We supply a large appliance brand that sells robot cleaners at a middle price. It needs a D-shaped robot vacuum mop for families with hard floors, some rugs and pets, who want dust and dried marks gone in one pass. The robot must find its way in dark rooms, stop at stairs, clean along walls and keep its wet cloth off rugs. Owners empty the dirt and fill the water from above, and free the brush of hair without tools.

The price is talked down every year, so cost matters a great deal. Savings should come from shared parts and quick assembly, not from new tooling. We are a plastics moulder with an assembly hall. Our tools can have side slides but no collapsing cores, and assembly is by hand with power drivers.

| Target | Value |
|---|---|
| Yearly volume | 50,000 |
| Body, side brush excepted | at most 380 x 380 mm in plan, 110 mm high |
| Mass without water | at most 4.2 kg |
| Running time at 30 W mean draw | 2.3 h |
| Battery energy, for shipping | under 100 Wh |
| Travel speed | at least 0.18 m/s |
| Door sills crossed | 20 mm |
| Suction at the fan | at least 2,400 Pa |
| Dirt held | at least 0.35 l |
| Water held | 0.3 l |
| Wet cloth flat on the floor | at least 200 cm², pressed with at least 5 N |
| Wet cloth raised over rugs | at least 5 mm |
| Existing dock | 19 V, 1.05 A, from two sprung contacts 19 mm above the floor, one each side of the robot's rear middle |

The designer's answer:

**What the floor asks of it**

I plan for 3.75 kg, which is 36.8 N. The hard cases are a sill, where the drive must use all the grip it has, and the mop, which has to rub under load without holding the robot back. Dust must be gone before water arrives, so the order from front to rear is fixed: suction, brush, water, cloth.

**Stacking everything under 110 mm**

The bin and the tank sit side by side in the middle, under one lid, so both are reached from above. A drawer at the rear would be the alternative. But between the raised mop drive at 44 mm and the lidar's base at 58 mm only 14 mm are left, and 0.3 l at that height needs 214 cm², most of the rear.

The battery lies flat under the bin. Eight 18650 cells in 4S2P give 14.4 V x 4.9 Ah = 70.6 Wh. Twelve cells would give 106 Wh and break the shipping limit. Cells standing upright would be 65 mm high and take the bin's place.

A camera would keep the top at 82 mm but is blind in the dark. The lidar turret brings it to 97.5 mm, which the limit allows. The lidar looks out through a slot 8.8 mm high, crossed by three posts.

**Belts rather than wheels**

A 70 mm wheel climbs better, but its top would stand 70 mm up, and the tank uses the room over the track from 54 mm. A 50 mm wheel fits but stands on a single line. I choose a belt over two 43 mm wheels 52.5 mm apart, which bridges gaps and spreads the load on rugs.

Each track module drops 20 mm straight down on two 4 mm rods. A swinging arm would tilt the belt onto one end. Two springs press each module down with 5.3 N apiece, and a light barrier reports the drop.

**Drive force against grip**

If three quarters of the weight rests on the belts, an estimate, that is 28 N, and a grip of 0.8 gives 22 N. The motor's 6.5 mN m x 64 x 0.9³ gives 0.3 N m a track, so the pair pulls 2 x 0.3 / 0.0215 = 28 N. The belts slip before the motors are overloaded.

The reduction is three spur stages of 4:1, module 0.6. At the last wheel the tooth force is 0.3 / 0.0144 = 21 N. With teeth 4.8 mm wide and a form factor of about 0.35, the stress is 21 / (4.8 x 0.6 x 0.35) = 21 MPa. That suits an acetal wheel on a glass-filled nylon pinion: even a jam's 0.5 N m gives only 34 MPa, and acetal yields near 65. Fatigue is to be tested. Bronze bushes run on 4 mm steel axles held at both ends.

**Brush, nozzle and rugs**

The 180 mm roller has its axis at 19 mm and bristles out to 20 mm, so they reach 1 mm past the floor. A toothed belt, 12 to 32, raises the motor's 25 mN m to 25 x 32/12 x 0.9 = 60 mN m, or 3 N at the tips. The roller runs in ball bearings, and felt washers keep hair away from them.

On hard floors air also enters a front nozzle 160 mm wide. On rugs a small gear motor shuts a flap, and all the air passes the roller. One side brush on the right feeds the nozzle, so the robot keeps walls on its right.

**A cloth that rubs and lifts**

A dragged pad is cheapest but doesn't rub. Two spinning discs in this rear could be about 116 mm across, which makes 211 cm² and leaves gaps between them. One pad moved to and fro lays 231 cm² flat, 266 mm wide.

An eccentric of 2.5 mm throw drives it, at up to 14,000 / 16 = 875 strokes a minute. Its 0.055 N m gives 22 N in mid-stroke, against some 6 N of cloth friction.

Two springs of 1.6 N and the moving weight press the pad down with about 6 N, an estimate. Two cams of 4 mm throw lift the whole drive. The load at the top is about 9 N, so the motor needs at most 9 x 0.004 = 0.036 N m before friction and has 0.06, or 0.2 for a moment. The cams stop on dead centre, so no brake is needed. The pad's front is turned up 30 degrees for sills.

**Water and air paths**

The tank is deep beside the track and shallow over it. A pump feeds four soft nozzles ahead of the cloth through 3 x 5 mm silicone hose. The air goes from the bin through a pleated filter to the fan, and leaves underneath, through slots in the floor and past the tracks, so the show faces have no vents.

**What 50,000 a year does to the pieces**

At one shot a minute, 50,000 shots take 833 hours, so one cavity is enough for each housing. Housings are moulded ABS mostly with 2 to 3 mm walls and 0.5 to 0.6 degree of draft. Where tool halves close along the pull, the faces lean 3.5 degrees. An undercut study of each piece must confirm that side slides are enough, without collapsing cores. Gear cases are PC-ABS, sliding pieces acetal, and the see-through pieces polycarbonate. The eccentric is die-cast zinc with a machined bearing seat. Seals, lips and cloth are die-cut.

For the price talks, one motor pinion and one cluster gear serve both tracks, the side brush and the mop, four of each per robot. The side brush and the mop also use the same gearbox design. Motors, fan, lidar, pump, pack, bearings and sensors are bought.

**Leads and their sockets**

Each unit has its own lead to the main board at the front. Sockets that bring power, and those for the 5 V loads, have their own sizes. Others repeat: the four motors with encoders all have six pins, the thirteen sensors three, and the power switch, side brush and mop two, so each of these leads is marked with its socket's name. Leads to tracks and mop have slack for their travel. An 8 A fuse protects the pack, and charging is allowed only between 0 and 45 C.

**Building and opening it**

Track modules, gearboxes, suction head and tank are built aside and dropped into the chassis from above. The shell is held 80 mm up while its leads are plugged in, then eight screws from below fix it. Bumper, bottom cover, battery, guard, brush and mop follow. The owner opens the roller guard by two finger latches and peels the cloth off. The battery is under a hatch with four screws.

**Check against the brief**

The model that follows lacks the third belt wheels, the second carpet sensor and the bumper's buffers asked for below, and can't be released without them.

- Volume: met for the housings' tools, by the shot time above. The assembly time is to be tested.
- Body: met, 340 x 339 x 97.5 mm. The side brush reaches about 36 mm further.
- Mass: met, 3.75 kg, to be confirmed on the scales.
- Running time: met only with a new pack, 70.6 / 30 = 2.35 h, which leaves nothing for ageing. To hold 2.3 h as it ages, the pack needs 3 Ah cells of the same size: 14.4 x 6 = 86 Wh, still under 100. With every drive at full power it is 4.9 / 4.6 = 1.1 h.
- Battery energy: met, 70.6 Wh.
- Speed: met, 110 rpm x 135 mm = 0.25 m/s at 14.4 V, which the controller holds at 0.20 m/s. Near the end of a charge, at 12 V, 110 / 60 x 12 / 14.4 x 0.135 m = 0.21 m/s is left, with room for what the load takes off. A 90 rpm winding would draw about a fifth less current, but falls to about 0.17 m/s there, just short.
- Sills of 20 mm: missed at ordinary grip. The nose has a 31 degree ramp starting at 20.2 mm, but the belt's 25 mm radius meets such an edge only 5 mm under its axle, where it must climb at 78 degrees. I expect about 10 mm on smooth sills, and 20 mm only with very high grip. Each belt needs a third, higher wheel in front, to meet the edge on a slope that it can grip. The angle has to be worked out and tried, and the parts ahead must make room.
- Suction: met, 2,700 Pa rated at the fan. Losses in the ducts are to be tested.
- Dirt: met by volume, about 150 x 86 x 32 mm under the mesh, 0.4 l. The inlet's flap swings into this room, so how full the bin gets before it sticks is to be tested.
- Water: met as held, about 0.32 l. Some 27 ml lies below the outlet and can't be pumped, so about 0.29 l reaches the floor.
- Cloth: 231 cm², met. The 6 N is to be tested.
- Lift: met, 7 mm, of which about 6 remain after play. Keeping the cloth off rugs: missed on the right. The one carpet sensor sits at the left, so a rug that only the right side meets can get wet. A second sensor is needed on the right, where room must be found near the side brush; whether it reads the floor past the sweeping tufts must be tried. At a rug the robot halts until the cloth is up: the cams' half turn at 30 rpm takes 1 s, while at 0.20 m/s the cloth, about 0.1 m behind the sensor, is there in 0.5 s.
- Dock: met. Two steel bands cover 16 to 22.5 mm above the floor and 53 degrees on each side, so a skewed arrival still charges.
- Dark rooms: met by the lidar. Stairs: four floor sensors, to be tested.
- Emptying and filling from above, and a roller brush freed without tools: met. The side brush is held by a screw, so hair under its hub needs a screwdriver. It must snap on instead, unless the buyer, who has to be asked, means only the roller.
- Dust and dried marks in one pass: not shown. Soiled floors must be tried, also at the left, where the cloth reaches about 20 mm past the roller and wets unswept floor; if that smears, the cloth must be trimmed there.
- Price: not costed. A priced parts list is needed before release.

There are weak spots. The cloth ends 35 mm short of each flank, so on a straight run a strip along walls stays unmopped. The robot swings its tail to the wall as it goes, which takes time; the cloth's 163 mm rear radius then comes within 6 mm of it, plus the gap that the robot keeps. How often it must swing has still to be found out. The nozzle ends 64 mm from the left flank, with no brush there, so the next lane must overlap that strip. The bumper's springs take up 3.6 N x 4 mm = 0.014 J of the 0.075 J at full speed, so the robot slows to 0.08 m/s, or 0.012 J, where the lidar or the front eye finds furniture. Low things beside the front eye's view are still struck at full speed. The other 0.06 J then needs rubber buffers behind the bumper, which aren't in the model yet. There is no separate emergency stop, only the power switch under the lid, so a press on any key on top stops all drives, in case hair is caught.

design.py (build123d, millimetres) builds the pieces and their assembly, and ends with product, the parts list, where each made piece names the folder of its shop programs. Its other words: bodies: what moves as one, the first standing still; joins: how the copies of a body hold; joints: a tree, each at 0 in the pose drawn; after: joints that move first; stops: copies that meet at the end of a range; loops: pins that close a linkage; couples: gears, screws, belts and cables; followers: pushed along until they touch; rolls: how it runs on the floor; springs: their two ends; cables: drawn only; order: each copy with the way it comes from, and how far; show: about six seconds of the product at work; along: threaded on before the wire is fixed; bends: pressed aside as the other moves; limbs: a latch, tab or flap that bends as part of its piece; yearly: how many are made in a year; spec: the ratings, loads, sizes and flows of such a product; drives: what moves each axis; tools: tool points with their payload. Part 1 of 5:

FILE: design.py
"""D-shaped robot vacuum and mop on two rubber tracks.

+y is forward, +x the robot's right. Housings have their origin on the floor under the middle of the round lid.
"""
import functools
from math import acos, asin, atan2, cos, degrees, hypot, pi, radians, sin, sqrt, tan

from build123d import *


# ---- Moulding
DRAFT, LEAST_DRAFT = 0.6, 0.52
SEAT_LAND, LEAD_IN = 2.8, 30  # a seat's length without draft, and the angle that leads a bearing onto it
WALL, SKIN, SIDE_WALL = 2.0, 2.2, 3.0  # hidden walls, show walls, walls that take knocks
ROOT_R, RIB_R = 1.0, 0.5  # inside corners: half a wall where walls meet, and at the feet of ribs and bosses
SHUT_OFF = 3.5  # lean of an edge along which cavity and core close on each other
GATE_FLAT = 0.4  # a flat on a round edge sinks the vestige of a gate
BOSS, PILOT, CLEAR = 6.0, 2.3, 3.2  # for 2.9 mm thread-forming screws
SMALL_BOSS, SMALL_PILOT, SMALL_CLEAR = 4.6, 1.75, 2.4  # for 2.2 mm ones

# ---- Body
BODY_R, NOSE_Y, NOSE_R, CORNER_R = 168.5, 169, 1500, 25
SKIRT_Z, CREASE_Z, TOP_Z, SHOULDER = 16, 73, 82, 27  # SHOULDER: lean of the top edge, degrees
DECK_Z = 78
DECK_UNDER = DECK_Z - SKIN
DECK_FRONT = 154.5  # deck and ring end here, under the bumper
SHELL_END, BUMPER_END, SEAM_X, SEAM_SLANT = 51, 57.5, 164, 31
RING_IN, RING_OUT, RING_Z, RING_H = 150, 157, 75.5, 3
BUMPER_R, BUMPER_WALL, BUMPER_TRAVEL = 153.7, 2.8, 4
WINDOW_Z, WINDOW_Y, WINDOW_SUNK = (39.7, 63), (108.5, 97.5), 1.6  # lower and upper edge
VIEW_Y, VIEW_MARGIN = (110, 147), 3.6  # the opening behind the window: where it starts and where its edges level out
RAIL_Z, RAIL_Y, RAIL_SUNK, RAIL_PROUD = (20.5, 32.5), (84, 78.5), 1.0, 1.5
BAND_H, BAND_T, BAND_ARC, BAND_SLANT, BAND_START = 6.5, 0.5, 53.4, 3.5, 0.9
BAND_TAB, BAND_FLAT = 6, 0.6  # solder tab inside the wall
BAND_EDGE = 0.2  # the cut edges that a hand meets are rounded in polishing

# ---- Lid, button and turret
LID_R, LID_SEAM, LID_OPEN = 149, 80, 100
LID_UNDER = TOP_Z - SKIN
NOTCH_R, NOTCH_DISH = 41.5, 50
FACET_FIRST, FACET_GROWTH, FACET_RINGS, FACETS, FACET_SLOPE = 38, 1.118, 12, 72, 0.1
HINGE_X, HINGE_Y, HINGE_Z, HINGE_W, HINGE_R, HINGE_T, HINGE_PIN = 97, 92, 73, 12, 21, 4, 4
BUTTON_Y, BUTTON, BUTTON_R, GUIDE_W, KEY_PITCH = 112, 33, 6, 1.6, 10
KEY_BOARD, KEY_BOARD_Z, KEY_SWITCH_H, BOARD_T = (60, 42), 71, 4.3, 1.6
KEY_TRAVEL, KEY_PLAY, PLUNGER_Z = 0.25, 0.35, 2  # the play keeps the key off its switches at any tolerance
KEY_BOARD_HOLES = [(-25, 2), (25, 2)]
KEY_SWITCHES = [(KEY_PITCH, 0), (0, KEY_PITCH), (-KEY_PITCH, 0), (0, -KEY_PITCH)]
KEY_SOCKET = (25, -12)
PANEL_SEAT = 74.3
PANEL_SCREWS = [(s * x, y) for s in (1, -1) for x, y in ((HINGE_X - 14, 85), (HINGE_X + 14, 85), (36, 134))]  # one on each side of a hinge's stop
TURRET_Y, TURRET_R, TURRET_TOP, RIM_H, CAP_R, TURRET_PLATE = -111, 38.5, 97.5, 7.5, 33, 50
POST_R, POST_ANGLES, COLLAR_Z = 34.4, (30, 150, 270), 80.2
TURRET_POSTS = [(POST_R * cos(radians(a)), POST_R * sin(radians(a))) for a in POST_ANGLES]
LIDAR_Z, LIDAR_EAR_Z = 58, 68
LIDAR_EARS = [(x, y) for x in (-30, 30) for y in (-30, 30)]
ROCKER_AT, ROCKER_Z, ROCKER_CUT, ROCKER_RECESS = (-124, 38), 75, (8.5, 13.7), (-138, 8, 62)  # the recess: left edge, rear and front

# ---- Chassis
FLOOR_Z, FLOOR_TOP, BELLY_Z = 19, 21, 10
TOWER_Z, RIM_TOP, BELLY_T = 60, 56, 2.6
TOWERS = [(143, 59), (-143, 59), (136, -84), (-136, -84), (58, -147), (-58, -147), (105, -118), (80, 106)]
WELL, WELL_SPLIT = (-108.7, 53, -40.3, 68), 54
BAY, BAY_ROOF, PLUG_ROOM, BATTERY_RIBS = (-98, 52, -15, 57), 29.5, (50, 71, -2, 43), ((-78, 32), (-5, 45))
CELL, CELL_L, CELLS, PACK_BOARD = 18.4, 65.2, 8, 4.4  # 18650 cells
BATTERY_AT, BATTERY_PLUG = ((BAY[0] + BAY[1]) / 2, (BAY[2] + BAY[3]) / 2), (62, 26, FLOOR_Z - 3)
BATTERY_SCREWS, HATCH_SEAT = [(-103, 2), (-103, 48), (58.5, -9), (58.5, 50.5)], BELLY_Z + 0.4
BELLY_SCREWS = [(-104, -12), (98, -8), (98, 50), (-116, 58), (-70, 128), (66, 128)]
DRAINS = [(-104, 25), (76, -12), (90, 20), (77, 56)]
BELLY_SEAT, BELLY_FRONT = 14.5, 158
RAMP, RAMP_Y, CHIN_Z = 31, 145, 20.2  # the bumper's chin, the belly's nose and two skids lift the support roller onto a 20 mm step
SKID_X, SKID_W, SKID_Z, SKID_DEPTH = 12.9, 3, 1.5, 3.8
KEEPER_X, KEEPER_YS, KEEPER_Z = 157, (68, 84), 13.6
BUMPER_SPRING_X, BUMPER_SPRING_Y, BUMPER_SPRING_Z, BUMPER_SPRING_L = 144, 143.5, 26, 14
BUMPER_FLAG_X, BUMPER_FLAG_Y = 55, 153
SENSOR_EAR, SENSOR_SEAT = 11, 27  # every sensor has one ear, this far from its middle
CLIFF_SENSORS = [(122, 150, 180), (-122, 150, 0), (141, -66, -90), (-141, -66, -90)]
EYES, EYE_Z = [(0, 154.5, 0), (155, 116, -90)], 46
SPEAKER_AT, SPEAKER_D = (90, -103), 28
CARPET_AT, CARPET_D = (-129, 66), 14
CASTER_Y, CASTER_R, CASTER_W, CASTER_PIN = 126.5, 7, 22, 36
LOOM_SLOT = (57.5, 75.5, 62.2, 68.7)

# ---- Gears, one family for tracks, side brush and mop
MODULE, PINION, WHEEL, SHIFT, BACKLASH = 0.6, 12, 48, 0.3, 0.16
STAGE, CENTRES = WHEEL // PINION, MODULE * (PINION + WHEEL) / 2
GEAR_W, GEAR_STEP, FIRST_GEAR_Z, PLATE_T, GEAR_PIN = 3, 4, 3, 2.5, 3
GEAR_ROOM, PINION_STOP = 18, 7.5  # radius of a case round a wheel; the post that keeps a pinion on its motor
MOTOR_HOLES, MOTOR_BOSS, MOTOR_ROOM = 8.5, 6.4, 13.5  # 370 and 520 motor face: M2.5, 17 apart
BOX_DEPTH, BOX_SHOULDER, BOX_END, BOX_SQUARE = 12.7, 19, 24, 5
BOX_LID_SCREWS, BOX_FEET = [(9, 19.5), (29, -18)], [(9, -19.5), (30, 17.5)]

# ---- Tracks; a module's own z runs outward from its motor's face
TRACK_X, TRACK_Y, TRACK_R, DROP = 113.5, -3, 25, 20
TRACK_PITCH, SPROCKET_TEETH, TRACK_TEETH, TRACK_W, TRACK_TOOTH, TOOTH_SUNK = 5, 27, 48, 16, 1.5, 0.5
SPROCKET_R = TRACK_PITCH * SPROCKET_TEETH / (2 * pi)
CORD_W, CORD_T, TRACK_TIGHT = 14, 0.5, 0.04  # woven band on the pitch line; the wheels stretch it to about 15 N
FLANGE_R, FLANGE_T, SPROCKET_BORE = 23.6, 1.2, 34.4
SPROCKET_GATE_R, GATE_GROOVE = 12, (3, 0.4)  # a groove in the case, this wide and deep, clears the vestige of a sprocket's gate
TREADS, TREAD_R, TREAD_DEPTH = 32, 1, 0.5
WHEELBASE = TRACK_PITCH * (TRACK_TEETH - SPROCKET_TEETH) / 2
DRIVE_AT, IDLER_AT = (TRACK_Y - WHEELBASE / 2, TRACK_R), (TRACK_Y + WHEELBASE / 2, TRACK_R)
TRACK_MOTOR_AT, FIRST_GEAR_ANGLE = (-56, 52.5), -28
CASE_DEPTH, SPROCKET_Z, SPROCKET_W, SIDE_PLATE_Z, AXLE, DOG = 16.7, 17, 19, 36.3, 4, 8.4
CASE_SCREWS = [(-61, 34.5), (-2.5, 47), (-14, 12.5)]
TRACK_POSTS = [(TRACK_Y, 16.5), (TRACK_Y, 35)]
AXLE_END, DRIVE_AXLE_L, IDLER_AXLE_L, AXLE_BOSS = 41, 40, 35, 8  # both axles lie shut in between blind holes
SECOND_GEAR_Z, LAST_GEAR_Z, LAST_GEAR_W = 6.4, 9.7, 4.8  # the last stage is wider: 21 MPa in its teeth at 0.3 N m
HOOD_IN, HOOD_OUT, HOOD_LOW = 26, 27.9, 36  # the hood that keeps the belt's dirt out of the body
TRACK_WELL, TRACK_TOP = (TRACK_Y - 53, TRACK_Y + 53), TRACK_R + HOOD_OUT
SKIRT_EDGE = [(53, FLOOR_Z + 1), (47, BELLY_Z), (41, BELLY_Z), (38, 12)]  # half of the black skirt beside a track
SIDE_PLATE_L, SIDE_PLATE_LOW = 80, 13.5
GUIDE_X, GUIDE_PITCH, GUIDE_D, GUIDE_FOOT, GUIDE_L = 158, 37, 4, 13, 60
SLEEVE_LOW, SLEEVE_TOP, SLEEVE_R, SPRING_TOP, CAP_SEAT = 36.5, 69.7, 3.7, 70, 71.2
GUIDE_RODS = [(s * GUIDE_X, TRACK_Y + d * GUIDE_PITCH / 2) for s in (1, -1) for d in (-1, 1)]

# ---- Suction head
HEAD_X, ROLLER_Y, ROLLER_Z, ROLLER_L, ROLLER_TUBE, BRISTLE_H = -24, 93, 19, 180, 22, 9  # the bristles reach 1 mm past the floor
ROLLER_BORE, ROW_START, ROW_ANGLES, TUFT_HOLE, TUFT_PITCH = 16, 3, (0, 90, 180, 270), 2.5, 7
ROW_L, PLUG_FLANGE, FELT_D = ROLLER_L - 2 * ROW_START, 26, 17.6
TUFT_ROOTS = [(z, 180 * z / ROW_L) for z in range(10, ROW_L - 9, TUFT_PITCH)]  # along a row, and round the tube
HOOD_R, HOOD_X = 20.5, (-117, 69.5)
DUCT_X, DUCT_Y, DUCT_SILL, DUCT_TOP = (HEAD_X - 35, HEAD_X + 35), (74, 146), 40, 52
NOZZLE, NOZZLE_Z = (HEAD_X - 80, HEAD_X + 80, 138, 144), 8
HEAD_SCREWS = [(-90, 123), (45, 123), (66, 141)]
DUCT_BACK, SEAL_W, SEAL_T = ROLLER_Y - HOOD_R - WALL + 0.2, 3, 1.6  # foam between the duct and the bin's well
LAND_Z = DUCT_SILL - SEAL_W - 1.5  # lower edge of the well's face for the inlet's seal
FLAP_Y, FLAP_Z, FLAP_L, FLAP_MOTOR_X = 120, 48.7, 25.4, 17
BELT_PITCH, BELT_TEETH, MOTOR_TEETH, ROLLER_TEETH, BELT_Z, BELT_W = 2, 72, 12, 32, 8, 6
MOTOR_PULLEY_R, ROLLER_PULLEY_R = (BELT_PITCH * n / (2 * pi) for n in (MOTOR_TEETH, ROLLER_TEETH))
BELT_CENTRES, BELT_RISE, BELT_CASE_DEPTH = 49.6, 38.7, 16
PULLEY_BEARING_Z, PULLEY_SEAT, PULLEY_SEAT_TOP = 1.2, 15.98, 5.3  # N7 seat of the 688 bearing
COVER_BEARING_Z = 11
BELT_CASE_BOSSES = [(22, 13), (22, -13)]
GUARD_REAR, GUARD_FRONT, GUARD_TONGUES, GUARD_LATCHES, LATCH_W, LATCH_Y = 62.5, 123.5, (-78, 30), (-50, 31), 18, 120.3
GUARD_PEGS = [(-95, 119.5), (55, 119.5)]
LIP_Y, LIP_TABS, LIP_TAB, LIP_TEETH = 69.2, range(-72, 73, 36), 10, (-98, -72, -34, -20, 20, 50)
LIP, LIP_LOW, LIP_NOTCH = (160, 15.5, 1), 0.5, (8, 4, 16)  # notches let crumbs through to the roller: width, height, pitch
BRACKET_T, BRACKET_DROP, BRACKET_W, BRACKET_TOP, BRACKET_FOOT = 1, 7, 16, 6, (31, 3, 12.5)
BRACKET_HOLES, N20_HOLES, N20_L = [(-11, -7.7), (11, -7.7)], 4.5, 32
BOARD_BOX, BOARD_Z = (-56, 72, 74, 146), 57
BOARD_HOLES = [(-50, 80), (-50, 112), (62, 80), (62, 128)]
SOCKET_SERIES = {"ZH": (1.5, 3.4), "PH": (2, 3.2), "XH": (2.5, 3.6)}  # keyed JST sockets: pin to pin, and what a housing needs beside its pins
LARGE_SOCKETS = ("battery", "charge", "roller")  # XH, each of its own size: no plug that brings power fits another socket
SMALL_SOCKETS = ("pump", "speaker")  # ZH, each of its own size: neither 5 V load can be plugged on a motor's bridge
SOCKET_ROWS = [  # start, heading, and each socket's name and pins
    ((-51.5, 85), 90, {"left track": 6, "switch": 2}),
    ((-51.5, 116.5), 90, {"left drop": 3, "roller": 3}),
    ((-45.5, 78.5), 0, {"left rear cliff": 3, "carpet": 3, "charge": 2, "fan": 4, "lidar": 5, "mop": 2, "speaker": 3}),
    ((35.5, 78.5), 0, {"battery": 7}),
    ((-2, 85.5), 0, {"mop low": 3, "mop high": 3, "lift": 6}),
    ((67.5, 86), 90, {"right track": 6, "right drop": 3, "right rear cliff": 3}),
    ((67.5, 131.4), 90, {"brush": 2}),
    ((-7.5, 142), 0, {"left front cliff": 3, "left bumper": 3, "front eye": 3, "flap": 6, "right bumper": 3, "right front cliff": 3, "side eye": 3, "pump": 2}),
    ((52, 92.4), 90, {"buttons": 7})]

# ---- Side brush
BRUSH_AT, BRUSH_SEAT, BRUSH_R, BRUSH_ARM, BRUSH_ANGLES = (138, 122), 23, 67, 34, (47, 167, 287)
BRUSH_SLOPE, FORK_Z, FORK_L = 25, 6.6, 11  # the arms aim their tufts down at the floor
SCRAPER_AT, SCRAPER_LOW, SCRAPER_TAB = (75, 140), 0.8, 6

# ---- Mop
PAD_R, PAD_SIDE, PAD_REAR, PAD_FRONT, PAD_NOSE, CLOTH_T, TAPE_T, PAD_RIM = 163, 133, -146, -60, -32.5, 4, 0.6, 10
PAD_TONGUE, PAD_BEND, PAD_LEAD = 106, -46, 30  # half width of the pad's front, where it turns up, and how steeply
CRANK_Y, CRANK_THROW, MOP_LIFT, MOP_FLOAT = -95.5, 2.5, 7, 1  # 6 of the lift are left after all play; let down, the pad can sink into the floor's hollows
CRANK_PIN, CRANK_CHAMFER = 15.01, 0.3  # k5 seat of the 6802 bearing
FRAME_Z, ROD_X, ROD_Z, ROD_L, CARRIER_Z = 22, 21, 13.5, 50, 9.5
CARRIER_SCREWS = [(x, CRANK_Y + y) for x in (-11, 11) for y in (-17, 17)]
LIFT_POSTS, LIFT_SLEEVE, LIFT_POST_TOP = [(-33, -112), (33, -112)], 37, 53  # they carry the springs only
LIFT_RODS, LIFT_ROD_Z, LIFT_ROD_L, LIFT_BOSS, LIFT_GUIDE = [(-33, -88), (33, -88)], 17.7, 50, 25, 58  # beside the load's middle
LIFT_BORES = (4.3, 4.2)  # drilled; the wider one takes up the chassis's shrinkage
CAM_Y, CAM_Z, CAM_R, CAM_X, CAM_W, CAM_MOTOR_X, CAM_BEARING_X = -127, 36, 7.2, 11, 2.8, 41, -22
CAM_THROW = (MOP_LIFT + MOP_FLOAT) / 2
CAM_TOUCH = degrees(acos(1 - MOP_FLOAT / CAM_THROW))  # from its lowest place to where it takes up the pad on a level floor
HOOK_Z, HOOK_REACH, HOOK_W = CAM_Z + CAM_R - CAM_THROW + MOP_FLOAT, CAM_R + CAM_THROW + 0.7, 8
LIFT_FLAGS, LIFT_FLAG_Y = [(34, 27), (43, 24.3)], -60  # x and lower edge: pad off the floor, pad nearly up

# ---- Bin, fan, tank and pump
BIN, BIN_TOP, BIN_LID_Z, MESH_Z = (-105, 49, -28, 66), 75.5, 77, 66
BIN_Z = BAY_ROOF + WALL
WEDGE, BIN_GASKET_T, BIN_GUIDES = 4, 2, ((-90, 35), (2, 55))  # front and rear lean in, so that the seals meet only in the last 11 mm
BIN_PIVOT, BIN_HINGES, BIN_PIN, BIN_LID_OPEN, KNUCKLE_W, KNUCKLE_BED = (-109.5, 76), (41, -13), 2, 100, 18.4, 71.6
BIN_PIN_L = 18
BIN_GATE = (BIN[1] + 1, -12, BIN_TOP)  # on a pad under the lid's edge, away from the latch
BIN_LATCH_Y, BIN_LATCH_W, BIN_LATCH_END, CATCH_Z, LATCH_BEND = 19, 16, 57, 63.4, 5
BARB_W, LATCH_PLAY = 12, 0.03
MESH_POSTS = [(-92, 19), (36, 19), (-28, -14), (-28, 53)]
FLAP_STUDS, FLAP_HINGE_Z, MAGNET_AT, MAGNET_FACE = [(HEAD_X + x, 60) for x in (-28, 0, 28)], 55.5, (26, 59), 66.9
FILTER, FILTER_T, FILTER_GAP = (-98, 42, 50.5, 74.5), 8, 1  # x and z; it stands off the wall, so that all of it is fed
FILTER_RIBS = (-88, -48, -8, 32)
BIN_SEAL_T, BIN_SEAL_GAP = 3, 2.2  # foam, squeezed by a quarter
HANDLE_X, HANDLE_Y, HANDLE_Z, HANDLE_W, HANDLE_L, HANDLE_BAR, HANDLE_T = -29, 38, 76.6, 72, 36, 10, 4.8
RECESS_Z = 74
FAN_AT, FAN_R, FAN_Z, FAN_TOP, FAN_EAR_R, FAN_EAR_ANGLES = (-72, -104), 33, 35, 53, 38, (60, 185, 300)
FAN_EARS = [(FAN_EAR_R * cos(radians(a)), FAN_EAR_R * sin(radians(a))) for a in FAN_EAR_ANGLES]
FAN_DUCT_X, FAN_DUCT_Z, FAN_DUCT_SCREWS = (-72, -36, -20), (55, 70.5), [(24, -47.5), (-31, -68)]
PLENUM, PLENUM_Z, PLENUM_RIBS = (FILTER[0] - 0.5, FILTER[1] + 0.5, -43.1, -36), 51, (-94, -78, -17, 20, 38)  # the duct's mouth, as wide as the filter
EXHAUST = (-124, -110, -96, -75)
GROMMET_HOLE, GROMMET_T, MOUNT_TOP = 6, 1.5, 3.4  # soft mounts of fan and pump; the screw's seat over an ear's underside
TANK_LEFT, TANK_Y, TANK_R, TANK_RIM, TANK_COVER_Z = 55.5, (-83, 62), 146, 74.5, 75.5
TANK_SCREWS = [(60.5, 57), (128.5, 57), (141, -2), (117, -78), (60.5, -78)]
TANK_INSET, TANK_WALL, TANK_NOTCHES, TANK_COLLAR, TANK_GASKET_T = 1, 1.5, (135, 55, 0, -40, 225), 4.4, 1.5
TANK_FRONT = TANK_Y[1] - TANK_INSET
TANK_EARS, TANK_EAR_Z = [(122, 65.5), (75, -87)], 71.4
TOOL_POCKET, TOOL_Z, TOOL_T, TANK_BEADS = (66, 94, -70, 42), 73, 3, (0, 8.2)
PLUG_AT, PLUG_ANGLE, PLUG_D, TETHER = (110, 9), 122, 16, 21
OUTLET_X, HOSE_Z, SPIGOT, HOSE = 80, 28, 3.4, (3, 5)
PUMP_AT, PUMP_EARS, PUMP_EAR_Z = (98, 82.5), [(6, -16), (21, 16)], 29
SPRAY_Y, SPRAY_XS, SPRAY_FEED_X, SPRAY_Z = -22.5, (-99, -33, 33, 99), 82, 15.7
JET_HOLE = 7.8  # in the bottom cover; the pegs locate the bar, and these clear its jets at any shrinkage
SPRAY_PEGS = [(-66, SPRAY_Y), (66, SPRAY_Y)]

SIDES = (1, -1)  # right, left
SUBTRACT, INTERSECT = Mode.SUBTRACT, Mode.INTERSECT
ALONG_X, ALONG_Y, UPRIGHT = Plane.YZ.location, Rot(-90, 0, 0), Plane.XZ.location


# ======== Sketches and features that many pieces share

def polar(r, angle, at=(0, 0)):
    return at[0] + r * cos(radians(angle)), at[1] + r * sin(radians(angle))


def moved_by(points, at):
    return [(x + at[0], y + at[1]) for x, y in points]


def rect(x0, x1, y0, y1, r=0, grow=0):
    with BuildSketch() as s:
        with Locations(((x0 + x1) / 2, (y0 + y1) / 2)):
            Rectangle(abs(x1 - x0) + 2 * grow, abs(y1 - y0) + 2 * grow)
        if r:
            fillet(s.vertices(), r)
    return s.sketch


def discs(d, points=((0, 0),)):
    with BuildSketch() as s:
        with Locations(*points):
            Circle(d / 2)
    return s.sketch


def poly(points, r=0):
    turning = sum(a[0] * b[1] - b[0] * a[1] for a, b in zip(points, [*points[1:], points[0]]))
    with BuildSketch() as s:
        Polygon(*(points if turning > 0 else points[::-1]), align=None)
        if r:
            fillet(s.vertices(), r)
    return s.sketch


def centred(w, h, r=0):
    return rect(-w / 2, w / 2, -h / 2, h / 2, r)


def square(side, r=0):
    return centred(side, side, r)


def hull(circles, grow=0):
    """The outline stretched round circles (x, y, r), given anticlockwise."""
    ring = [(x, y, r + grow) for x, y, r in circles]
    normals = [degrees(atan2(b[1] - a[1], b[0] - a[0]) - acos((a[2] - b[2]) / hypot(b[0] - a[0], b[1] - a[1])))
               for a, b in zip(ring, ring[1:] + ring[:1])]
    with BuildSketch() as s:
        with BuildLine():
            for k, (a, b) in enumerate(zip(ring, ring[1:] + ring[:1])):
                CenterArc(a[:2], a[2], normals[k - 1], (normals[k] - normals[k - 1]) % 360)
                Line(polar(a[2], normals[k], a), polar(b[2], normals[k], b))
        make_face()
    return s.sketch


def d_hole(d=3, over_flat=2.5):
    return discs(d) & rect(-d, d, -d, over_flat - d / 2)


def drafted(sketch, z0, z1, angle=DRAFT):
    """The sketch at z0, drawn to z1; it narrows on the way by the draft angle."""
    solids = []
    for face in sketch.faces():
        with BuildPart() as feature:
            extrude(face, amount=abs(z1 - z0), dir=(0, 0, 1))
            if angle:
                draft(feature.faces().sort_by(Axis.Z)[1:-1], Plane.XY, angle)
        solids.append(feature.solid() if z1 > z0 else feature.solid().mirror(Plane.XY))
    return Pos(0, 0, z0) * Part(solids)


def pad(sketch, z0, z1, angle=DRAFT, on=Plane.XY, mode=Mode.ADD):
    add(on.location * drafted(sketch, z0, z1, angle), mode=mode)


def pocket(sketch, z0, z1, angle=DRAFT, on=Plane.XY):
    pad(sketch, z0, z1, angle, on, SUBTRACT)


def posts(points, d, z0, z1, angle=DRAFT, on=Plane.XY, mode=Mode.ADD):
    """Round pins of diameter d at z0."""
    h = abs(z1 - z0)
    pin = Solid.make_cone(d / 2, d / 2 - lean(h, angle), h) if angle else Solid.make_cylinder(d / 2, h)
    add([on.location * Pos(x, y, z0) * Rot(0 if z1 > z0 else 180, 0, 0) * pin for x, y in points], mode=mode)


def holes(points, d, z0, z1, angle=0, on=Plane.XY):
    posts(points, d, z0, z1, angle, on, SUBTRACT)


def pilots(points, z0, z1, d=PILOT, on=Plane.XY):
    """Holes for thread-forming screws that enter at z0."""
    holes(points, d, z0, z1, DRAFT, on)


def seats(points, d, z0, z1, grip=None):
    """Holes that grip a pin, bush or bearing on a straight land about z = grip, and open from it toward z0 and z1."""
    way = 1 if z1 > z0 else -1
    start = z1 - way * SEAT_LAND if grip is None else grip - way * SEAT_LAND / 2
    holes(points, d, start, start + way * SEAT_LAND)
    for land, mouth in ((start, z0), (start + way * SEAT_LAND, z1)):
        if abs(mouth - land) > 0.01:
            holes(points, d + 2 * lean(abs(mouth - land)), mouth, land, DRAFT)


def bosses(points, z0, z1, d=BOSS, pilot=PILOT, depth=None, on=Plane.XY):
    """Screw bosses from a wall at z0 to their seat at z1."""
    way = 1 if z1 > z0 else -1
    posts(points, d, z0, z1, on=on)
    pilots(points, z1, z1 - way * (depth or abs(z1 - z0) + 0.5), pilot, on)


def pillars(points, under, z0, z1, d=6.6):
    """Tall screw bosses, cored from under the floor that they stand on."""
    bosses(points, z0, z1, d, depth=11)
    holes(points, d - 2.8, under, z1 - 12.5, DRAFT)


def inside_corners(part, region=lambda x, y, z: True):
    """The edges at which two faces meet in a sharp hollow, of those whose middles lie within a region."""
    sides = {}
    for face in part.faces():
        for edge in (edge for edge in face.edges() if region(*(edge @ 0.5))):
            normal = face.normal_at(edge @ 0.5)
            sides.setdefault(edge, []).append((normal, normal.cross(edge % 0.5)))
    return [edge for edge, pair in sides.items() if len(pair) == 2 and pair[0][1].dot(pair[1][0]) > 0.5]


def level(*heights):
    """The region that lies at one of these heights."""
    return lambda x, y, z: any(abs(z - height) < 0.01 for height in heights)


def within(x0, x1, y0, y1, grow=0):
    """The region over a rectangle."""
    return lambda x, y, z=0: x0 - grow < x < x1 + grow and y0 - grow < y < y1 + grow


def fence(inside, z0, z1, wall=WALL, r=1):
    """A wall round the rectangle inside; it thins from z0 to z1."""
    with BuildPart() as feature:
        pad(rect(*inside, r + wall, wall), z0, z1, LEAST_DRAFT)
        pocket(rect(*inside, r + 0.4, abs(z1 - z0) * tan(radians(LEAST_DRAFT))), z1, z0, LEAST_DRAFT)
    return feature.part


def turned(points, arc=360):
    """A profile (r, z) turned about z."""
    with BuildPart() as feature:
        revolve(Plane.XZ * poly(points), Axis.Z, arc)
    return feature.part


def tube(outside, inside, z0, z1):
    return turned([(inside / 2, z0), (outside / 2, z0), (outside / 2, z1), (inside / 2, z1)])


def lofted(levels, ruled=True):
    with BuildPart() as feature:
        loft([Pos(0, 0, z) * sketch for z, sketch in levels], ruled=ruled)
    return feature.part


def hand(part, side):
    """The right-hand piece, or its mirror image."""
    with BuildPart() as piece:
        add(part)
        if side < 0:
            mirror(about=Plane.YZ, mode=Mode.REPLACE)
    return piece.part


def both_sides(sketch):
    return sketch + sketch.mirror(Plane.YZ)


def lean(length, angle=DRAFT):
    return length * tan(radians(angle))


def side_view(points, r=0):
    """An outline (y, z) drawn right across the robot."""
    return Plane.YZ.location * drafted(poly(points, r), -200, 200, 0)


def under_ramp(y, z, angle=RAMP):
    """What lies ahead of and under a ramp through (y, z)."""
    back, ahead = polar(-30, angle, (y, z)), polar(40, angle, (y, z))
    return side_view([back, (ahead[0], back[1]), ahead])


def bin_wall(k, z):
    """y of the bin's rear (k = 2) or front (k = 3) wall at a height."""
    return BIN[k] + lean(BIN_TOP - z, WEDGE if k == 2 else -WEDGE)


def beside_bin(k, gap, z0, z1, ramp=0):
    """What fills the well from its rear or front wall to a gap short of the bin; its top may be ramped."""
    out = -1 if k == 2 else 1
    wall = WELL[k] + out
    return side_view([(wall, z0), (bin_wall(k, z0) + out * gap, z0), (bin_wall(k, z1) + out * gap, z1), (wall, z1 + ramp)])


def seal_land(z0, z1):
    """The leaning face on the well's front wall that the inlet's seal closes on."""
    return beside_bin(3, BIN_SEAL_GAP, z0, z1) & drafted(rect(*DUCT_X, 0, 100, grow=SEAL_W + 1), z0, z1)


def bin_guides(k, z0, z1, ramp):
    return beside_bin(k, 0.25, z0, z1, ramp) & drafted(Sketch() + [rect(x - 1, x + 1, -100, 100) for x in BIN_GUIDES[0]], z0, z1 + ramp)


def socket_places():
    """Middle, heading, pins and series of each socket on the main board."""
    places = {}
    for start, heading, row in SOCKET_ROWS:
        run = 0
        for name, pins in row.items():
            series = "XH" if name in LARGE_SOCKETS else "ZH" if name in SMALL_SOCKETS else "PH"
            pitch, gap = SOCKET_SERIES[series]
            length = pins * pitch + gap
            places[name] = (*polar(run + length / 2, heading, start), heading, pins, series)
            run += length
    return places


SOCKETS = socket_places()


# ======== Top shell, lid and turret

def body_plan(inset, front=100):
    r = BODY_R - inset
    with BuildSketch() as s:
        with BuildLine():
            ThreePointArc((-r, 0), (0, -r), (r, 0))
            Polyline((r, 0), (r, front), (-r, front), (-r, 0))
        make_face()
    return s.sketch


def seam(end, reach):
    """Behind the gap between shell and bumper: square to the wall, then slanting in toward the ring."""
    half = [(200, -200), (200, end), (SEAM_X, end), (SEAM_X - reach, end + lean(reach, SEAM_SLANT))]
    return poly(half + [(-x, y) for x, y in half[::-1]])


def shell_body(inset):
    """The shell's outside, or what lies this far inside it."""
    crease = CREASE_Z - inset * tan(radians(SHOULDER / 2))
    with BuildPart() as body:
        pad(body_plan(inset), SKIRT_Z, crease)
        pad(body_plan(inset + lean(crease - SKIRT_Z)), crease, TOP_Z - inset, SHOULDER)
        pad(seam(SHELL_END + 0.5, 30), SKIRT_Z, TOP_Z, mode=INTERSECT)
    return body.part


def turret_plan(grow):
    """The turret's foot plate: round in front, cut off by the ring behind."""
    r = TURRET_PLATE + grow
    return hull([(0, TURRET_Y, r), (0, TURRET_Y - 80, r)]) & discs(2 * (LID_R - 1.6 + grow))


def tank_plan(inset, r=0):
    with BuildSketch() as s:
        add(discs(2 * (TANK_R - inset)) & rect(TANK_LEFT, 200, *TANK_Y, grow=-inset))
        if r:
            fillet(s.vertices(), r)
    return s.sketch


def button_plan(grow):
    return Pos(0, BUTTON_Y) * Rot(0, 0, 45) * square(BUTTON + 2 * grow, BUTTON_R + grow)


def band_outline(grow):
    """The room of the right charging band, seen along its outer end's radius."""
    return poly([(-300, SKIRT_Z - 1), (grow + BAND_SLANT / BAND_H, SKIRT_Z - 1), (grow - BAND_SLANT, SKIRT_Z + BAND_H + grow), (-300, SKIRT_Z + BAND_H + grow)])


def band_room(outer, grow):
    with BuildPart() as room:
        add(Rot(0, 0, -90 + BAND_START * (not grow)) * turned(
            [(BODY_R - BAND_T, SKIRT_Z), (outer, SKIRT_Z), (outer, SKIRT_Z + 10), (BODY_R - BAND_T, SKIRT_Z + 10)], 60))
        pad(band_outline(grow), 0, 200, 0, Plane.XZ.rotated((0, 0, BAND_START + BAND_ARC)), INTERSECT)
    return room.part


def rocker_recess(under):
    """The hollow in the deck from the power switch to the bin, or what lies this far under it. It runs out toward the rear."""
    left, rear, front = ROCKER_RECESS
    with BuildSketch() as plan:
        add(rect(left, WELL[0] + (-1 - under if under else 6), rear - 4, front, grow=under) & discs(2 * (LID_R - 3.5 + under)))
        fillet(plan.vertices(), 3)
    floor = [(rear, DECK_Z - under), (ROCKER_AT[1] - 10, ROCKER_Z - under), (front + 5, ROCKER_Z - under), (front + 5, DECK_Z), (rear - 2, DECK_Z)][:4 + (under > 0)]
    return drafted(plan.sketch, DECK_Z, ROCKER_Z - under, 2) & side_view(floor)


def make_top_shell():
    edge, groove = RING_OUT + 0.3, RING_IN - 0.2
    beds = lambda grow, end: Sketch() + [rect(BIN_PIVOT[0] - 5.2 - grow, end, y - KNUCKLE_W / 2 - 0.8 - grow, y + KNUCKLE_W / 2 + 0.8 + grow, 1) for y in BIN_HINGES]
    with BuildPart() as shell:
        add(shell_body(0))
        add(shell_body(SIDE_WALL), mode=SUBTRACT)
        add(turned([(0, 70), (edge, 70), (edge, DECK_Z), (edge + 0.7, TOP_Z), (0, TOP_Z)]), mode=SUBTRACT)
        # deck, with the ring's groove and the rim's inner wall
        add(turned([(0, DECK_UNDER), (groove - 2.2, DECK_UNDER), (groove - 2, RING_Z - SKIN), (edge + 2, RING_Z - SKIN), (edge + 2.2, DECK_Z),
                    (edge, DECK_Z), (edge - 0.1, RING_Z), (groove + 0.1, RING_Z), (groove, DECK_Z), (0, DECK_Z)]))
        add(turned([(edge, DECK_Z), (edge + 2.2, DECK_Z), (edge + 2.3, LID_UNDER + 0.5), (edge + 0.7 * 2.3 / 4, LID_UNDER + 0.5)])
            & drafted(seam(SHELL_END + 0.5, 30), SKIRT_Z, TOP_Z))
        # bosses of the body's screws and of the guide rods hang from deck and rim
        bosses(TOWERS, LID_UNDER, TOWER_Z, BOSS + 0.3, depth=13)
        posts(GUIDE_RODS, 9, LID_UNDER, CAP_SEAT)
        add(turned([(0, DECK_Z), (groove, DECK_Z), (groove + 0.1, RING_Z), (edge - 0.1, RING_Z), (edge, DECK_Z), (edge + 0.7, TOP_Z), (0, TOP_Z)]), mode=SUBTRACT)
        pocket(rect(-60, 60, DECK_FRONT, 170), TOP_Z, 70)
        # recesses for the turret's foot and round the power switch
        pad(turret_plan(SKIN), DECK_UNDER + 0.5, DECK_UNDER - SKIN, 0)
        pocket(turret_plan(0.2), DECK_Z, DECK_UNDER, 0)
        holes([(0, TURRET_Y)], 63, DECK_Z, 70)
        holes(moved_by(TURRET_POSTS, (0, TURRET_Y)), SMALL_CLEAR, DECK_Z, 70)
        add(rocker_recess(WALL))
        # upper half of the bin's well, flared at its mouth; beds of the bin's hinges; the fan duct's window and the ribs that back it; the tank's opening
        pad(rect(*WELL, 1 + WALL, WALL), DECK_UNDER, WELL_SPLIT, LEAST_DRAFT)
        pad(beds(1.6, WELL[0] - 1), DECK_UNDER, KNUCKLE_BED - 1.6)
        pocket(rect(*WELL, 1.4, 0.25), DECK_Z, WELL_SPLIT, LEAST_DRAFT)
        pocket(rect(*WELL, 1.9, 0.75), DECK_Z, DECK_Z - 1.2, LEAD_IN)
        add(rocker_recess(0), mode=SUBTRACT)
        pocket(Pos(*ROCKER_AT) * centred(*ROCKER_CUT), DECK_Z, 70, 0)
        pocket(beds(0, WELL[0] + 2), DECK_Z, KNUCKLE_BED)
        add([seal_land(WELL_SPLIT, DECK_UNDER), bin_guides(3, WELL_SPLIT, MESH_Z + 4, 6)])
        pocket(rect(PLENUM[0] - 0.7, PLENUM[1] + 0.7, WELL[2] - 4, WELL[2] + 2), WELL_SPLIT, DECK_UNDER)
        add(drafted(Sketch() + [rect(x - 0.8, x + 0.8, PLENUM[2] - 9, PLENUM[2] + 0.15) for x in PLENUM_RIBS], DECK_UNDER, FAN_DUCT_Z[1] - 3.5)
            - under_ramp(PLENUM[2] + 0.1, FAN_DUCT_Z[1] - 1.5, 60))
        pocket(tank_plan(-0.3, 4.3), DECK_Z, 70, 0)
        # hinge slots and the cradles of the pivots
        for s in SIDES:
            x, reach = s * HINGE_X, HINGE_W / 2 + HINGE_PIN + 0.3
            pad(rect(x - reach - 1.5, x + reach + 1.5, HINGE_Y - 4, HINGE_Y + 4), DECK_UNDER + 0.5, HINGE_Z - 4)
            pad(hull([(HINGE_Y, HINGE_Z, HINGE_PIN / 2 + 0.1), (HINGE_Y, TOP_Z, HINGE_PIN / 2 + 0.25)]), x - reach, x + reach, 0, Plane.YZ, SUBTRACT)
            pocket(rect(x - HINGE_W / 2 - 0.4, x + HINGE_W / 2 + 0.4, HINGE_Y - HINGE_R - 2, HINGE_Y + 4.5), DECK_Z, 65)
        # seats of the front panel, button board and lidar
        pocket(button_plan(1.8), DECK_Z, 70, 0)
        posts(PANEL_SCREWS, 8.6, DECK_UNDER + 0.5, PANEL_SEAT - 1.8)
        holes(PANEL_SCREWS, SMALL_BOSS + 0.4, DECK_Z, PANEL_SEAT, DRAFT)
        holes(PANEL_SCREWS, SMALL_CLEAR, DECK_Z, 70)
        bosses(moved_by(KEY_BOARD_HOLES, (0, BUTTON_Y)), DECK_UNDER, KEY_BOARD_Z, SMALL_BOSS, SMALL_PILOT, 5.6)
        bosses(moved_by(LIDAR_EARS, (0, TURRET_Y)), DECK_UNDER - 1, LIDAR_EAR_Z, depth=6.6)
        # sockets of the guide rods' caps, and the ribs that the tracks bear on
        holes(GUIDE_RODS, 6.6, CAP_SEAT, CAP_SEAT + 3, DRAFT)
        holes(GUIDE_RODS, 7.5, CAP_SEAT, CAP_SEAT + 1, LEAD_IN)
        holes([(x * (1 + 0.6 / GUIDE_X), y) for x, y in GUIDE_RODS], 2.8, GUIDE_FOOT + GUIDE_L, LID_UNDER - 0.5, DRAFT)
        pad(both_sides(rect(TRACK_X + SIDE_PLATE_Z, TRACK_X + SIDE_PLATE_Z + 2.4, TRACK_Y - 14, TRACK_Y + 14)), RING_Z - 1, TRACK_TOP)
        # rebate of the charging bands, with a notch for their tabs
        add([hand(band_room(BODY_R + 1, 0.2), s) for s in SIDES], mode=SUBTRACT)
        pocket(rect(-2.2, 2.2, -BODY_R - 1, -BODY_R + 4), SKIRT_Z, SKIRT_Z + BAND_H + 0.2)
    return shell.part


def make_trim_ring():
    top = RING_Z + RING_H
    with BuildPart() as ring:
        add(turned([(RING_IN, RING_Z), (RING_OUT, RING_Z), (RING_OUT - 0.05, top - 0.3), (RING_OUT - 0.4, top), (RING_IN + 0.4, top), (RING_IN + 0.05, top - 0.3)]))
        pocket(rect(-60, 60, DECK_FRONT, 170), top, RING_Z, 1)
    return ring.part


def make_charging_band(side):
    """Stainless strip that meets the dock's sprung contacts; its tab takes the lead."""
    t, foot = BAND_T, -BODY_R
    bend = (-BAND_FLAT, foot + 2 * t)
    tab = ((discs(4 * t, [bend]) - discs(2 * t, [bend])) & rect(bend[0] - 2 * t, bend[0], foot, bend[1])) \
        + rect(bend[0], 0, foot, foot + t) + rect(bend[0] - 2 * t, bend[0] - t, bend[1], bend[1] + BAND_TAB)
    with BuildPart() as band:
        add(band_room(BODY_R, 0))
        outside = band.faces().filter_by(GeomType.CYLINDER).sort_by(SortBy.AREA)[-1]
        fillet(outside.edges().sort_by(Axis.X)[1:], BAND_EDGE)
        pad(Rot(0, 0, BAND_START) * tab, SKIRT_Z, SKIRT_Z + BAND_H, 0)
    return hand(band.part, side)


def facets(keep):
    """The sunburst of shallow facets on lid and front panel, wherever keep(x, y) holds at all four corners."""
    tools = []
    for ring in range(FACET_RINGS):
        r0, r1 = FACET_FIRST * FACET_GROWTH ** ring, FACET_FIRST * FACET_GROWTH ** (ring + 0.94)
        corners = [(r, s * 0.45 * r * 2 * pi / FACETS) for r, s in ((r0, -1), (r1, -1), (r1, 1), (r0, 1))]
        half = corners[2][1]
        with BuildPart() as dimple:
            loft([Pos(0, 0, TOP_Z) * poly(corners).face(), Vertex(0.3 * r0 + 0.7 * r1, 0.4 * half, TOP_Z - FACET_SLOPE * half)], ruled=True)
        for k in range(FACETS):
            angle = (k + ring % 2 / 2) * 360 / FACETS
            if all(keep(*polar(w, angle + 90, polar(r, angle))) for r, w in corners):
                tools.append(Rot(0, 0, angle) * dimple.solid())
    return tools

def lid_disc(rest):
    """The disc that lid and front panel are cut from; its skirt comes down to z = rest."""
    return turned([(0, LID_UNDER), (LID_R - 1.7, LID_UNDER), (LID_R - 1.5, rest), (LID_R, rest), (LID_R - 0.1, TOP_Z - 0.8), (LID_R - 1.2, TOP_Z), (0, TOP_Z)])


def make_lid():
    notch = hull([(0, TURRET_Y, NOTCH_R), (0, TURRET_Y - 80, NOTCH_R)])
    with BuildSketch() as plan:
        add((discs(2 * LID_R + 0.2) & rect(-200, 200, -200, LID_SEAM - 0.3)) - notch)
        fillet(plan.vertices().group_by(Axis.Y)[0], 9)
    with BuildPart() as lid:
        add(lid_disc(DECK_Z))
        pad(plan.sketch, DECK_Z, TOP_Z, 0, mode=INTERSECT)
        # dished edge round the turret, and the bevel that lets the front edge swing
        pocket(hull([(0, TURRET_Y, NOTCH_DISH), (0, TURRET_Y - 80, NOTCH_DISH)]), TOP_Z, TOP_Z - 1, 84)
        pocket(poly([(LID_SEAM, TOP_Z - 0.4), (LID_SEAM - 2.2, LID_UNDER), (LID_SEAM - 3.5, DECK_Z - 1), (LID_SEAM, DECK_Z - 1)]), -200, 200, 0, Plane.YZ)
        # pegs that locate the hinge arms for welding
        posts([(s * HINGE_X + d * (HINGE_W / 2 + 1.1), HINGE_Y - 21) for s in SIDES for d in SIDES], 2, LID_UNDER, LID_UNDER - 1.4, 0)
        add(facets(lambda x, y: y < LID_SEAM - 1.5 and hypot(x, max(y - TURRET_Y, 0)) > NOTCH_DISH + 0.5), mode=SUBTRACT)
    return lid.part


def make_front_panel():
    with BuildPart() as panel:
        add(lid_disc(DECK_Z))
        pad(rect(-200, 200, LID_SEAM, LID_SEAM + 2) & discs(2 * LID_R - 2), LID_UNDER, DECK_Z, 1)
        pad(rect(-200, 200, LID_SEAM + 0.5, 200), DECK_Z, TOP_Z, 1, mode=INTERSECT)
        pocket(button_plan(0.05), TOP_Z, DECK_Z, 0)
        bosses(PANEL_SCREWS, LID_UNDER, PANEL_SEAT, SMALL_BOSS, SMALL_PILOT)
        # fingers that close the hinge cradles
        posts([(s * HINGE_X + d * (HINGE_W / 2 + 2.3), HINGE_Y) for s in SIDES for d in SIDES], 3.2, LID_UNDER, HINGE_Z + HINGE_PIN / 2 + 0.15)
        add(facets(lambda x, y: y > LID_SEAM + 1.5 and abs(x) + abs(y - BUTTON_Y) > BUTTON * 0.78), mode=SUBTRACT)
    return panel.part


def make_hinge_arm():
    """A gooseneck about its pivot, x forward and y up. Its spoke meets the front panel when the lid stands open."""
    edge = (LID_SEAM + 0.5 - HINGE_Y, DECK_Z - HINGE_Z)
    spoke = degrees(atan2(edge[1], edge[0]) + asin(HINGE_T / 2 / hypot(*edge))) + LID_OPEN
    top = LID_UNDER - HINGE_Z
    neck = (discs(2 * HINGE_R) - discs(2 * (HINGE_R - HINGE_T))) & poly([(0, 0), (-10, top - 1), (-40, top - 1), (-40, -40), polar(40, spoke)])
    profile = neck + Rot(0, 0, spoke) * rect(0, HINGE_R - 0.2, -HINGE_T / 2, HINGE_T / 2) + discs(HINGE_PIN + 0.3) + rect(-24.5, -15.5, top - 1.6, top)
    with BuildPart() as arm:
        for s in SIDES:
            pad(profile, 0, s * HINGE_W / 2, 0.7)
            posts([(0, 0)], HINGE_PIN, s * HINGE_W / 2, s * (HINGE_W / 2 + HINGE_PIN), 0.7)
    return arm.part


def make_light_guide():
    with BuildPart() as guide:
        pad(button_plan(0), LID_UNDER, TOP_Z, 0)
        pad(button_plan(1.5), LID_UNDER - 1.1, LID_UNDER, 0)
        pocket(button_plan(-GUIDE_W), TOP_Z, DECK_Z)
    return guide.part


def make_button_plate():
    """One key that rocks onto four switches."""
    flange = LID_UNDER - 1.1 - KEY_PLAY
    with BuildPart() as key:
        pad(button_plan(-GUIDE_W - 0.15), flange, TOP_Z)
        pad(button_plan(-0.4), flange - 1.1, flange, 0)
        pocket(button_plan(-GUIDE_W - 1.6), flange - 1.1, TOP_Z - 1.6)
        posts(moved_by(KEY_SWITCHES, (0, BUTTON_Y)), 2.6, TOP_Z - 1.6, KEY_BOARD_Z + KEY_SWITCH_H)
    return key.part


def make_turret_base():
    with BuildPart() as base:
        pad(Pos(0, -TURRET_Y) * turret_plan(0), DECK_UNDER, DECK_Z, 1)
        add(turned([(30, DECK_Z), (NOTCH_R - 0.6, DECK_Z), (TURRET_R - 0.8, COLLAR_Z), (30, COLLAR_Z)]) & drafted(Pos(0, -TURRET_Y) * turret_plan(0), DECK_UNDER, TOP_Z, 1))
        holes([(0, 0)], 63.4, COLLAR_Z, DECK_UNDER, DRAFT)
        holes(TURRET_POSTS, SMALL_CLEAR, DECK_UNDER, COLLAR_Z, DRAFT)
        pad(rect(-100, 100, -100, TURRET_PLATE - GATE_FLAT), DECK_UNDER, COLLAR_Z, 1, mode=INTERSECT)
    return base.part


def make_turret_cap():
    top, step, skirt = TURRET_TOP - 0.2, TURRET_TOP - 1.5, TURRET_TOP - RIM_H - 1
    with BuildPart() as cap:
        add(turned([(0, top - 2), (31.8, top - 2), (32, step - 2), (34.6, step - 2), (34.7, skirt), (36.7, skirt), (36.6, step), (CAP_R - 0.1, step), (CAP_R - 0.2, top), (0, top)]))
        for angle in POST_ANGLES:
            pad(Rot(0, 0, angle) * rect(POST_R - 2.1, POST_R + 2.1, -3.6, 3.6, 1.2), step - 1, COLLAR_Z)
        pilots(TURRET_POSTS, COLLAR_Z, COLLAR_Z + 7.5, SMALL_PILOT)
    return cap.part


def make_turret_rim():
    low, step = TURRET_TOP - RIM_H, TURRET_TOP - 1.5
    with BuildPart() as rim:
        add(turned([(36.76, low), (TURRET_R, low), (TURRET_R - 0.1, TURRET_TOP - 1), (TURRET_R - 0.7, TURRET_TOP - 0.4), (CAP_R + 0.3, TURRET_TOP),
                    (CAP_R, TURRET_TOP - 0.3), (CAP_R, step), (36.68, step)]))
    return rim.part


# ======== Bumper

def bumper_plan(inset, nose=None, rear=40):
    """Sides that close in a little toward a bowed front with round corners."""
    w, y = BODY_R - inset, NOSE_Y - (inset if nose is None else nose)
    tip = w - lean(y - 10 - BUMPER_END)
    corner = y - NOSE_R + sqrt(NOSE_R ** 2 - tip ** 2)
    back = w + lean(BUMPER_END - rear)
    with BuildSketch() as s:
        with BuildLine():
            Polyline((-tip, corner), (-back, rear), (back, rear), (tip, corner))
            ThreePointArc((tip, corner), (0, y), (-tip, corner))
        make_face()
        fillet(s.vertices().group_by(Axis.Y)[-1], CORNER_R - inset)
    return s.sketch


def inlay(ys, zs, grow, opening=0.0):
    """Side view of the window or rail: slanted at the rear; a seat opens toward the front."""
    front = NOSE_Y + 12
    return side_view([(ys[0] - grow, zs[0] - grow), (front, zs[0] - grow - opening), (front, zs[1] + grow + opening), (ys[1] - 1.5 * grow, zs[1] + grow)], 2.4 + grow)


def bumper_body(inset, low, high):
    """The bumper's outside or inside, between a bottom and a top that close in toward the front."""
    fall = lean(NOSE_Y + 10 - BUMPER_END, LEAST_DRAFT)
    with BuildPart() as body:
        add(lofted([(10, bumper_plan(inset)), (69.5, bumper_plan(inset)), (76.5, bumper_plan(inset + 2, inset + 2.9)), (83.5, bumper_plan(inset + 5.8, inset + 8.6))]))
        add(side_view([(BUMPER_END, low), (NOSE_Y + 10, low + fall), (NOSE_Y + 10, high - fall), (BUMPER_END, high)]), mode=INTERSECT)
    return body.part


def bumper_skin(depth):
    """All that lies less than depth under the bumper's upright wall, or outside it."""
    return drafted(bumper_plan(-4) - bumper_plan(depth, rear=30), 10, 69, 0)


def sensors_view():
    """The opening behind the window. Along the sides its edges lean, so that cavity and core close on each other without rubbing."""
    (start, knee), front, low, high = VIEW_Y, NOSE_Y + 12, WINDOW_Z[0] + VIEW_MARGIN, WINDOW_Z[1] - VIEW_MARGIN
    steep, slight = lean(knee - start, SHUT_OFF), lean(front - knee)
    return side_view([(start, low + steep), (knee, low), (front, low - slight), (front, high + slight), (knee, high), (start, high - steep)])


def make_bumper():
    flange, front = KEEPER_Z + WALL + 0.1, NOSE_Y + 12
    with BuildPart() as bumper:
        add(bumper_body(0, SKIRT_Z - 0.3, TOP_Z))
        add(bumper_body(BUMPER_WALL, 5, TOP_Z - SKIN), mode=SUBTRACT)
        fillet(inside_corners(bumper.part), SKIN / 2)
        pocket(discs(2 * BUMPER_R) + seam(BUMPER_END, 40), TOP_Z + 1, 70, 0)
        # seats of window and rail, and the grooves above them
        add(bumper_skin(WINDOW_SUNK) & inlay(WINDOW_Y, WINDOW_Z, 0.15, 0.8), mode=SUBTRACT)
        add(bumper_skin(RAIL_SUNK) & inlay(RAIL_Y, RAIL_Z, 0.15, 0.95), mode=SUBTRACT)
        for z in (WINDOW_Z[1] + 3.6, RAIL_Z[1] + 3.2):
            add(bumper_skin(0.7) & side_view([(112, z - 0.4), (front, z - 1.4), (front, z + 1.4), (112, z + 0.4)]), mode=SUBTRACT)
        # the sensors' view, between two mullions
        add(sensors_view() - drafted(both_sides(poly([(57, 150), (63, 150), (62.5, front), (57.5, front)])), 30, 70, 0), mode=SUBTRACT)
        # slotted flanges that slide between chassis and keepers
        ledge = side_view([(BUMPER_END, flange), (96, flange + 0.37), (96, FLOOR_Z - 0.2), (BUMPER_END, FLOOR_Z - 0.57)])
        add(ledge & drafted(both_sides(poly([(KEEPER_X - 6.5, BUMPER_END), (BODY_R - 2, BUMPER_END), (BODY_R - 2, 96), (KEEPER_X - 6, 96)])), 10, 30, 0))
        for y in KEEPER_YS:  # wide in front, so that a cocked bumper can't wedge; narrow behind, so that it comes back to the middle
            pocket(both_sides(hull([(KEEPER_X, y + 0.2, 3.3), (KEEPER_X, y + BUMPER_TRAVEL - 0.9, 4)])), 10, FLOOR_Z, 0)
        add(under_ramp(NOSE_Y, CHIN_Z), mode=SUBTRACT)
        # spring seats and sensor flags
        seat = BUMPER_SPRING_Y + BUMPER_SPRING_L
        spots = [(s * BUMPER_SPRING_X, BUMPER_SPRING_Z) for s in SIDES]
        posts(spots, 7.5, -seat - 2.6, -seat, on=Plane.XZ)
        posts(spots, 4, -seat, -seat + 6, 2, Plane.XZ)
        pad(both_sides(rect(BUMPER_FLAG_X - 0.9, BUMPER_FLAG_X + 0.9, 25, 32)), -NOSE_Y + 3, -BUMPER_FLAG_Y - 2, on=Plane.XZ)
    return bumper.part


def make_sensor_window():
    low, high = WINDOW_Z
    with BuildPart() as window:
        add(lofted([(low, bumper_plan(0.2)), (low + 1, bumper_plan(-0.2)), (high - 1, bumper_plan(-0.42)), (high, bumper_plan(0.1))]))
        add(lofted([(low, bumper_plan(WINDOW_SUNK - 0.22, rear=30)), (high - 1, bumper_plan(WINDOW_SUNK, rear=30)), (high, bumper_plan(WINDOW_SUNK - 0.02, rear=30))]), mode=SUBTRACT)
        add(inlay(WINDOW_Y, WINDOW_Z, 0), mode=INTERSECT)
    return window.part


def make_bumper_rail():
    low, high = RAIL_Z
    with BuildPart() as rail:
        add(lofted([(low, bumper_plan(-0.2)), (low + 2.5, bumper_plan(0.1 - RAIL_PROUD)), (high - 2.8, bumper_plan(-RAIL_PROUD)), (high, bumper_plan(-0.2))]))
        add(lofted([(low, bumper_plan(RAIL_SUNK - 0.1, rear=30)), (high - 2.8, bumper_plan(RAIL_SUNK, rear=30)), (high, bumper_plan(RAIL_SUNK - 0.04, rear=30))]), mode=SUBTRACT)
        add(inlay(RAIL_Y, RAIL_Z, 0), mode=INTERSECT)
    return rail.part


def make_bumper_keeper():
    """Its two hollow pegs guide the bumper and end its travel both ways."""
    half = (KEEPER_YS[1] - KEEPER_YS[0]) / 2
    pegs = [(0, -half), (0, half)]
    with BuildPart() as keeper:
        pad(rect(-5.5, 5.5, -half - 6, half + 6, 4), WALL, 0, 1)
        posts(pegs, 6, WALL, FLOOR_Z - KEEPER_Z)
        holes(pegs, CLEAR, 0, 10)
    return keeper.part


# ======== Chassis and underside

def ear_of(x, y, angle):
    return polar(SENSOR_EAR, angle, (x, y))


def spots(place, points, z=0):
    """Where points of a placed unit lie in plan."""
    return [tuple((place * Pos(x, y, z)).position)[:2] for x, y in points]


BARRIERS = ([(s * GUIDE_X, TRACK_Y, 90) for s in SIDES] + [(s * BUMPER_FLAG_X, BUMPER_FLAG_Y, 90 - s * 90) for s in SIDES]
            + [(x, LIFT_FLAG_Y, 90) for x, _ in LIFT_FLAGS])
BRUSH_BOX = Plane((*BRUSH_AT, BRUSH_SEAT + BOX_DEPTH), (-1, 0, 0), (0, 0, -1)).location
MOP_BOX = Plane((0, CRANK_Y, FRAME_Z + WALL + BOX_DEPTH), (0, 1, 0), (0, 0, -1)).location
CAM_MOTOR = Plane((CAM_MOTOR_X, CAM_Y, CAM_Z), (0, -1, 0), (-1, 0, 0)).location
FLAP_MOTOR = Plane((FLAP_MOTOR_X, FLAP_Y, FLAP_Z), (0, -1, 0), (-1, 0, 0)).location
ROLLER_DRIVE = Plane((HOOD_X[0] - WALL, ROLLER_Y, ROLLER_Z), (0, *polar(1, BELT_RISE)), (-1, 0, 0)).location
MODULES = {s: Plane((s * TRACK_X, 0, 0), (0, s, 0), (s, 0, 0)).location for s in SIDES}


def bracket_spots(place):
    return [tuple((place * Pos(x, 0, z)).position)[:2] for x, z in BRACKET_HOLES]


def head_opening(grow=0):
    return rect(HOOD_X[0] - 23.5, HOOD_X[1] + 6, ROLLER_Y - 22.8, ROLLER_Y + 22.8, grow=grow)


def land_slot(front):
    """The slot through which the seal's land is moulded, and which drains the well. Its three free sides lean."""
    plan = rect(DUCT_X[0] - SEAL_W - 1, DUCT_X[1] + SEAL_W + 1, bin_wall(3, LAND_Z) + BIN_SEAL_GAP, 100, grow=0.15 + lean(LAND_Z - FLOOR_Z, SHUT_OFF))
    return drafted(plan, FLOOR_Z, LAND_Z, SHUT_OFF) & drafted(rect(-100, 100, 0, front), FLOOR_Z, LAND_Z)


def sleeve_rooms():
    """Where the tracks' sleeves sink into the floor at full drop; the sides lean."""
    low, high = SLEEVE_LOW - DROP, FLOOR_TOP + RIB_R
    r = SLEEVE_R + 0.3 + lean(high - low, SHUT_OFF)
    return drafted(both_sides(Sketch() + [hull([(GUIDE_X, y, r), (GUIDE_X - 10, y, r + 0.15)]) for _, y in GUIDE_RODS[:2]]), high, low, SHUT_OFF)
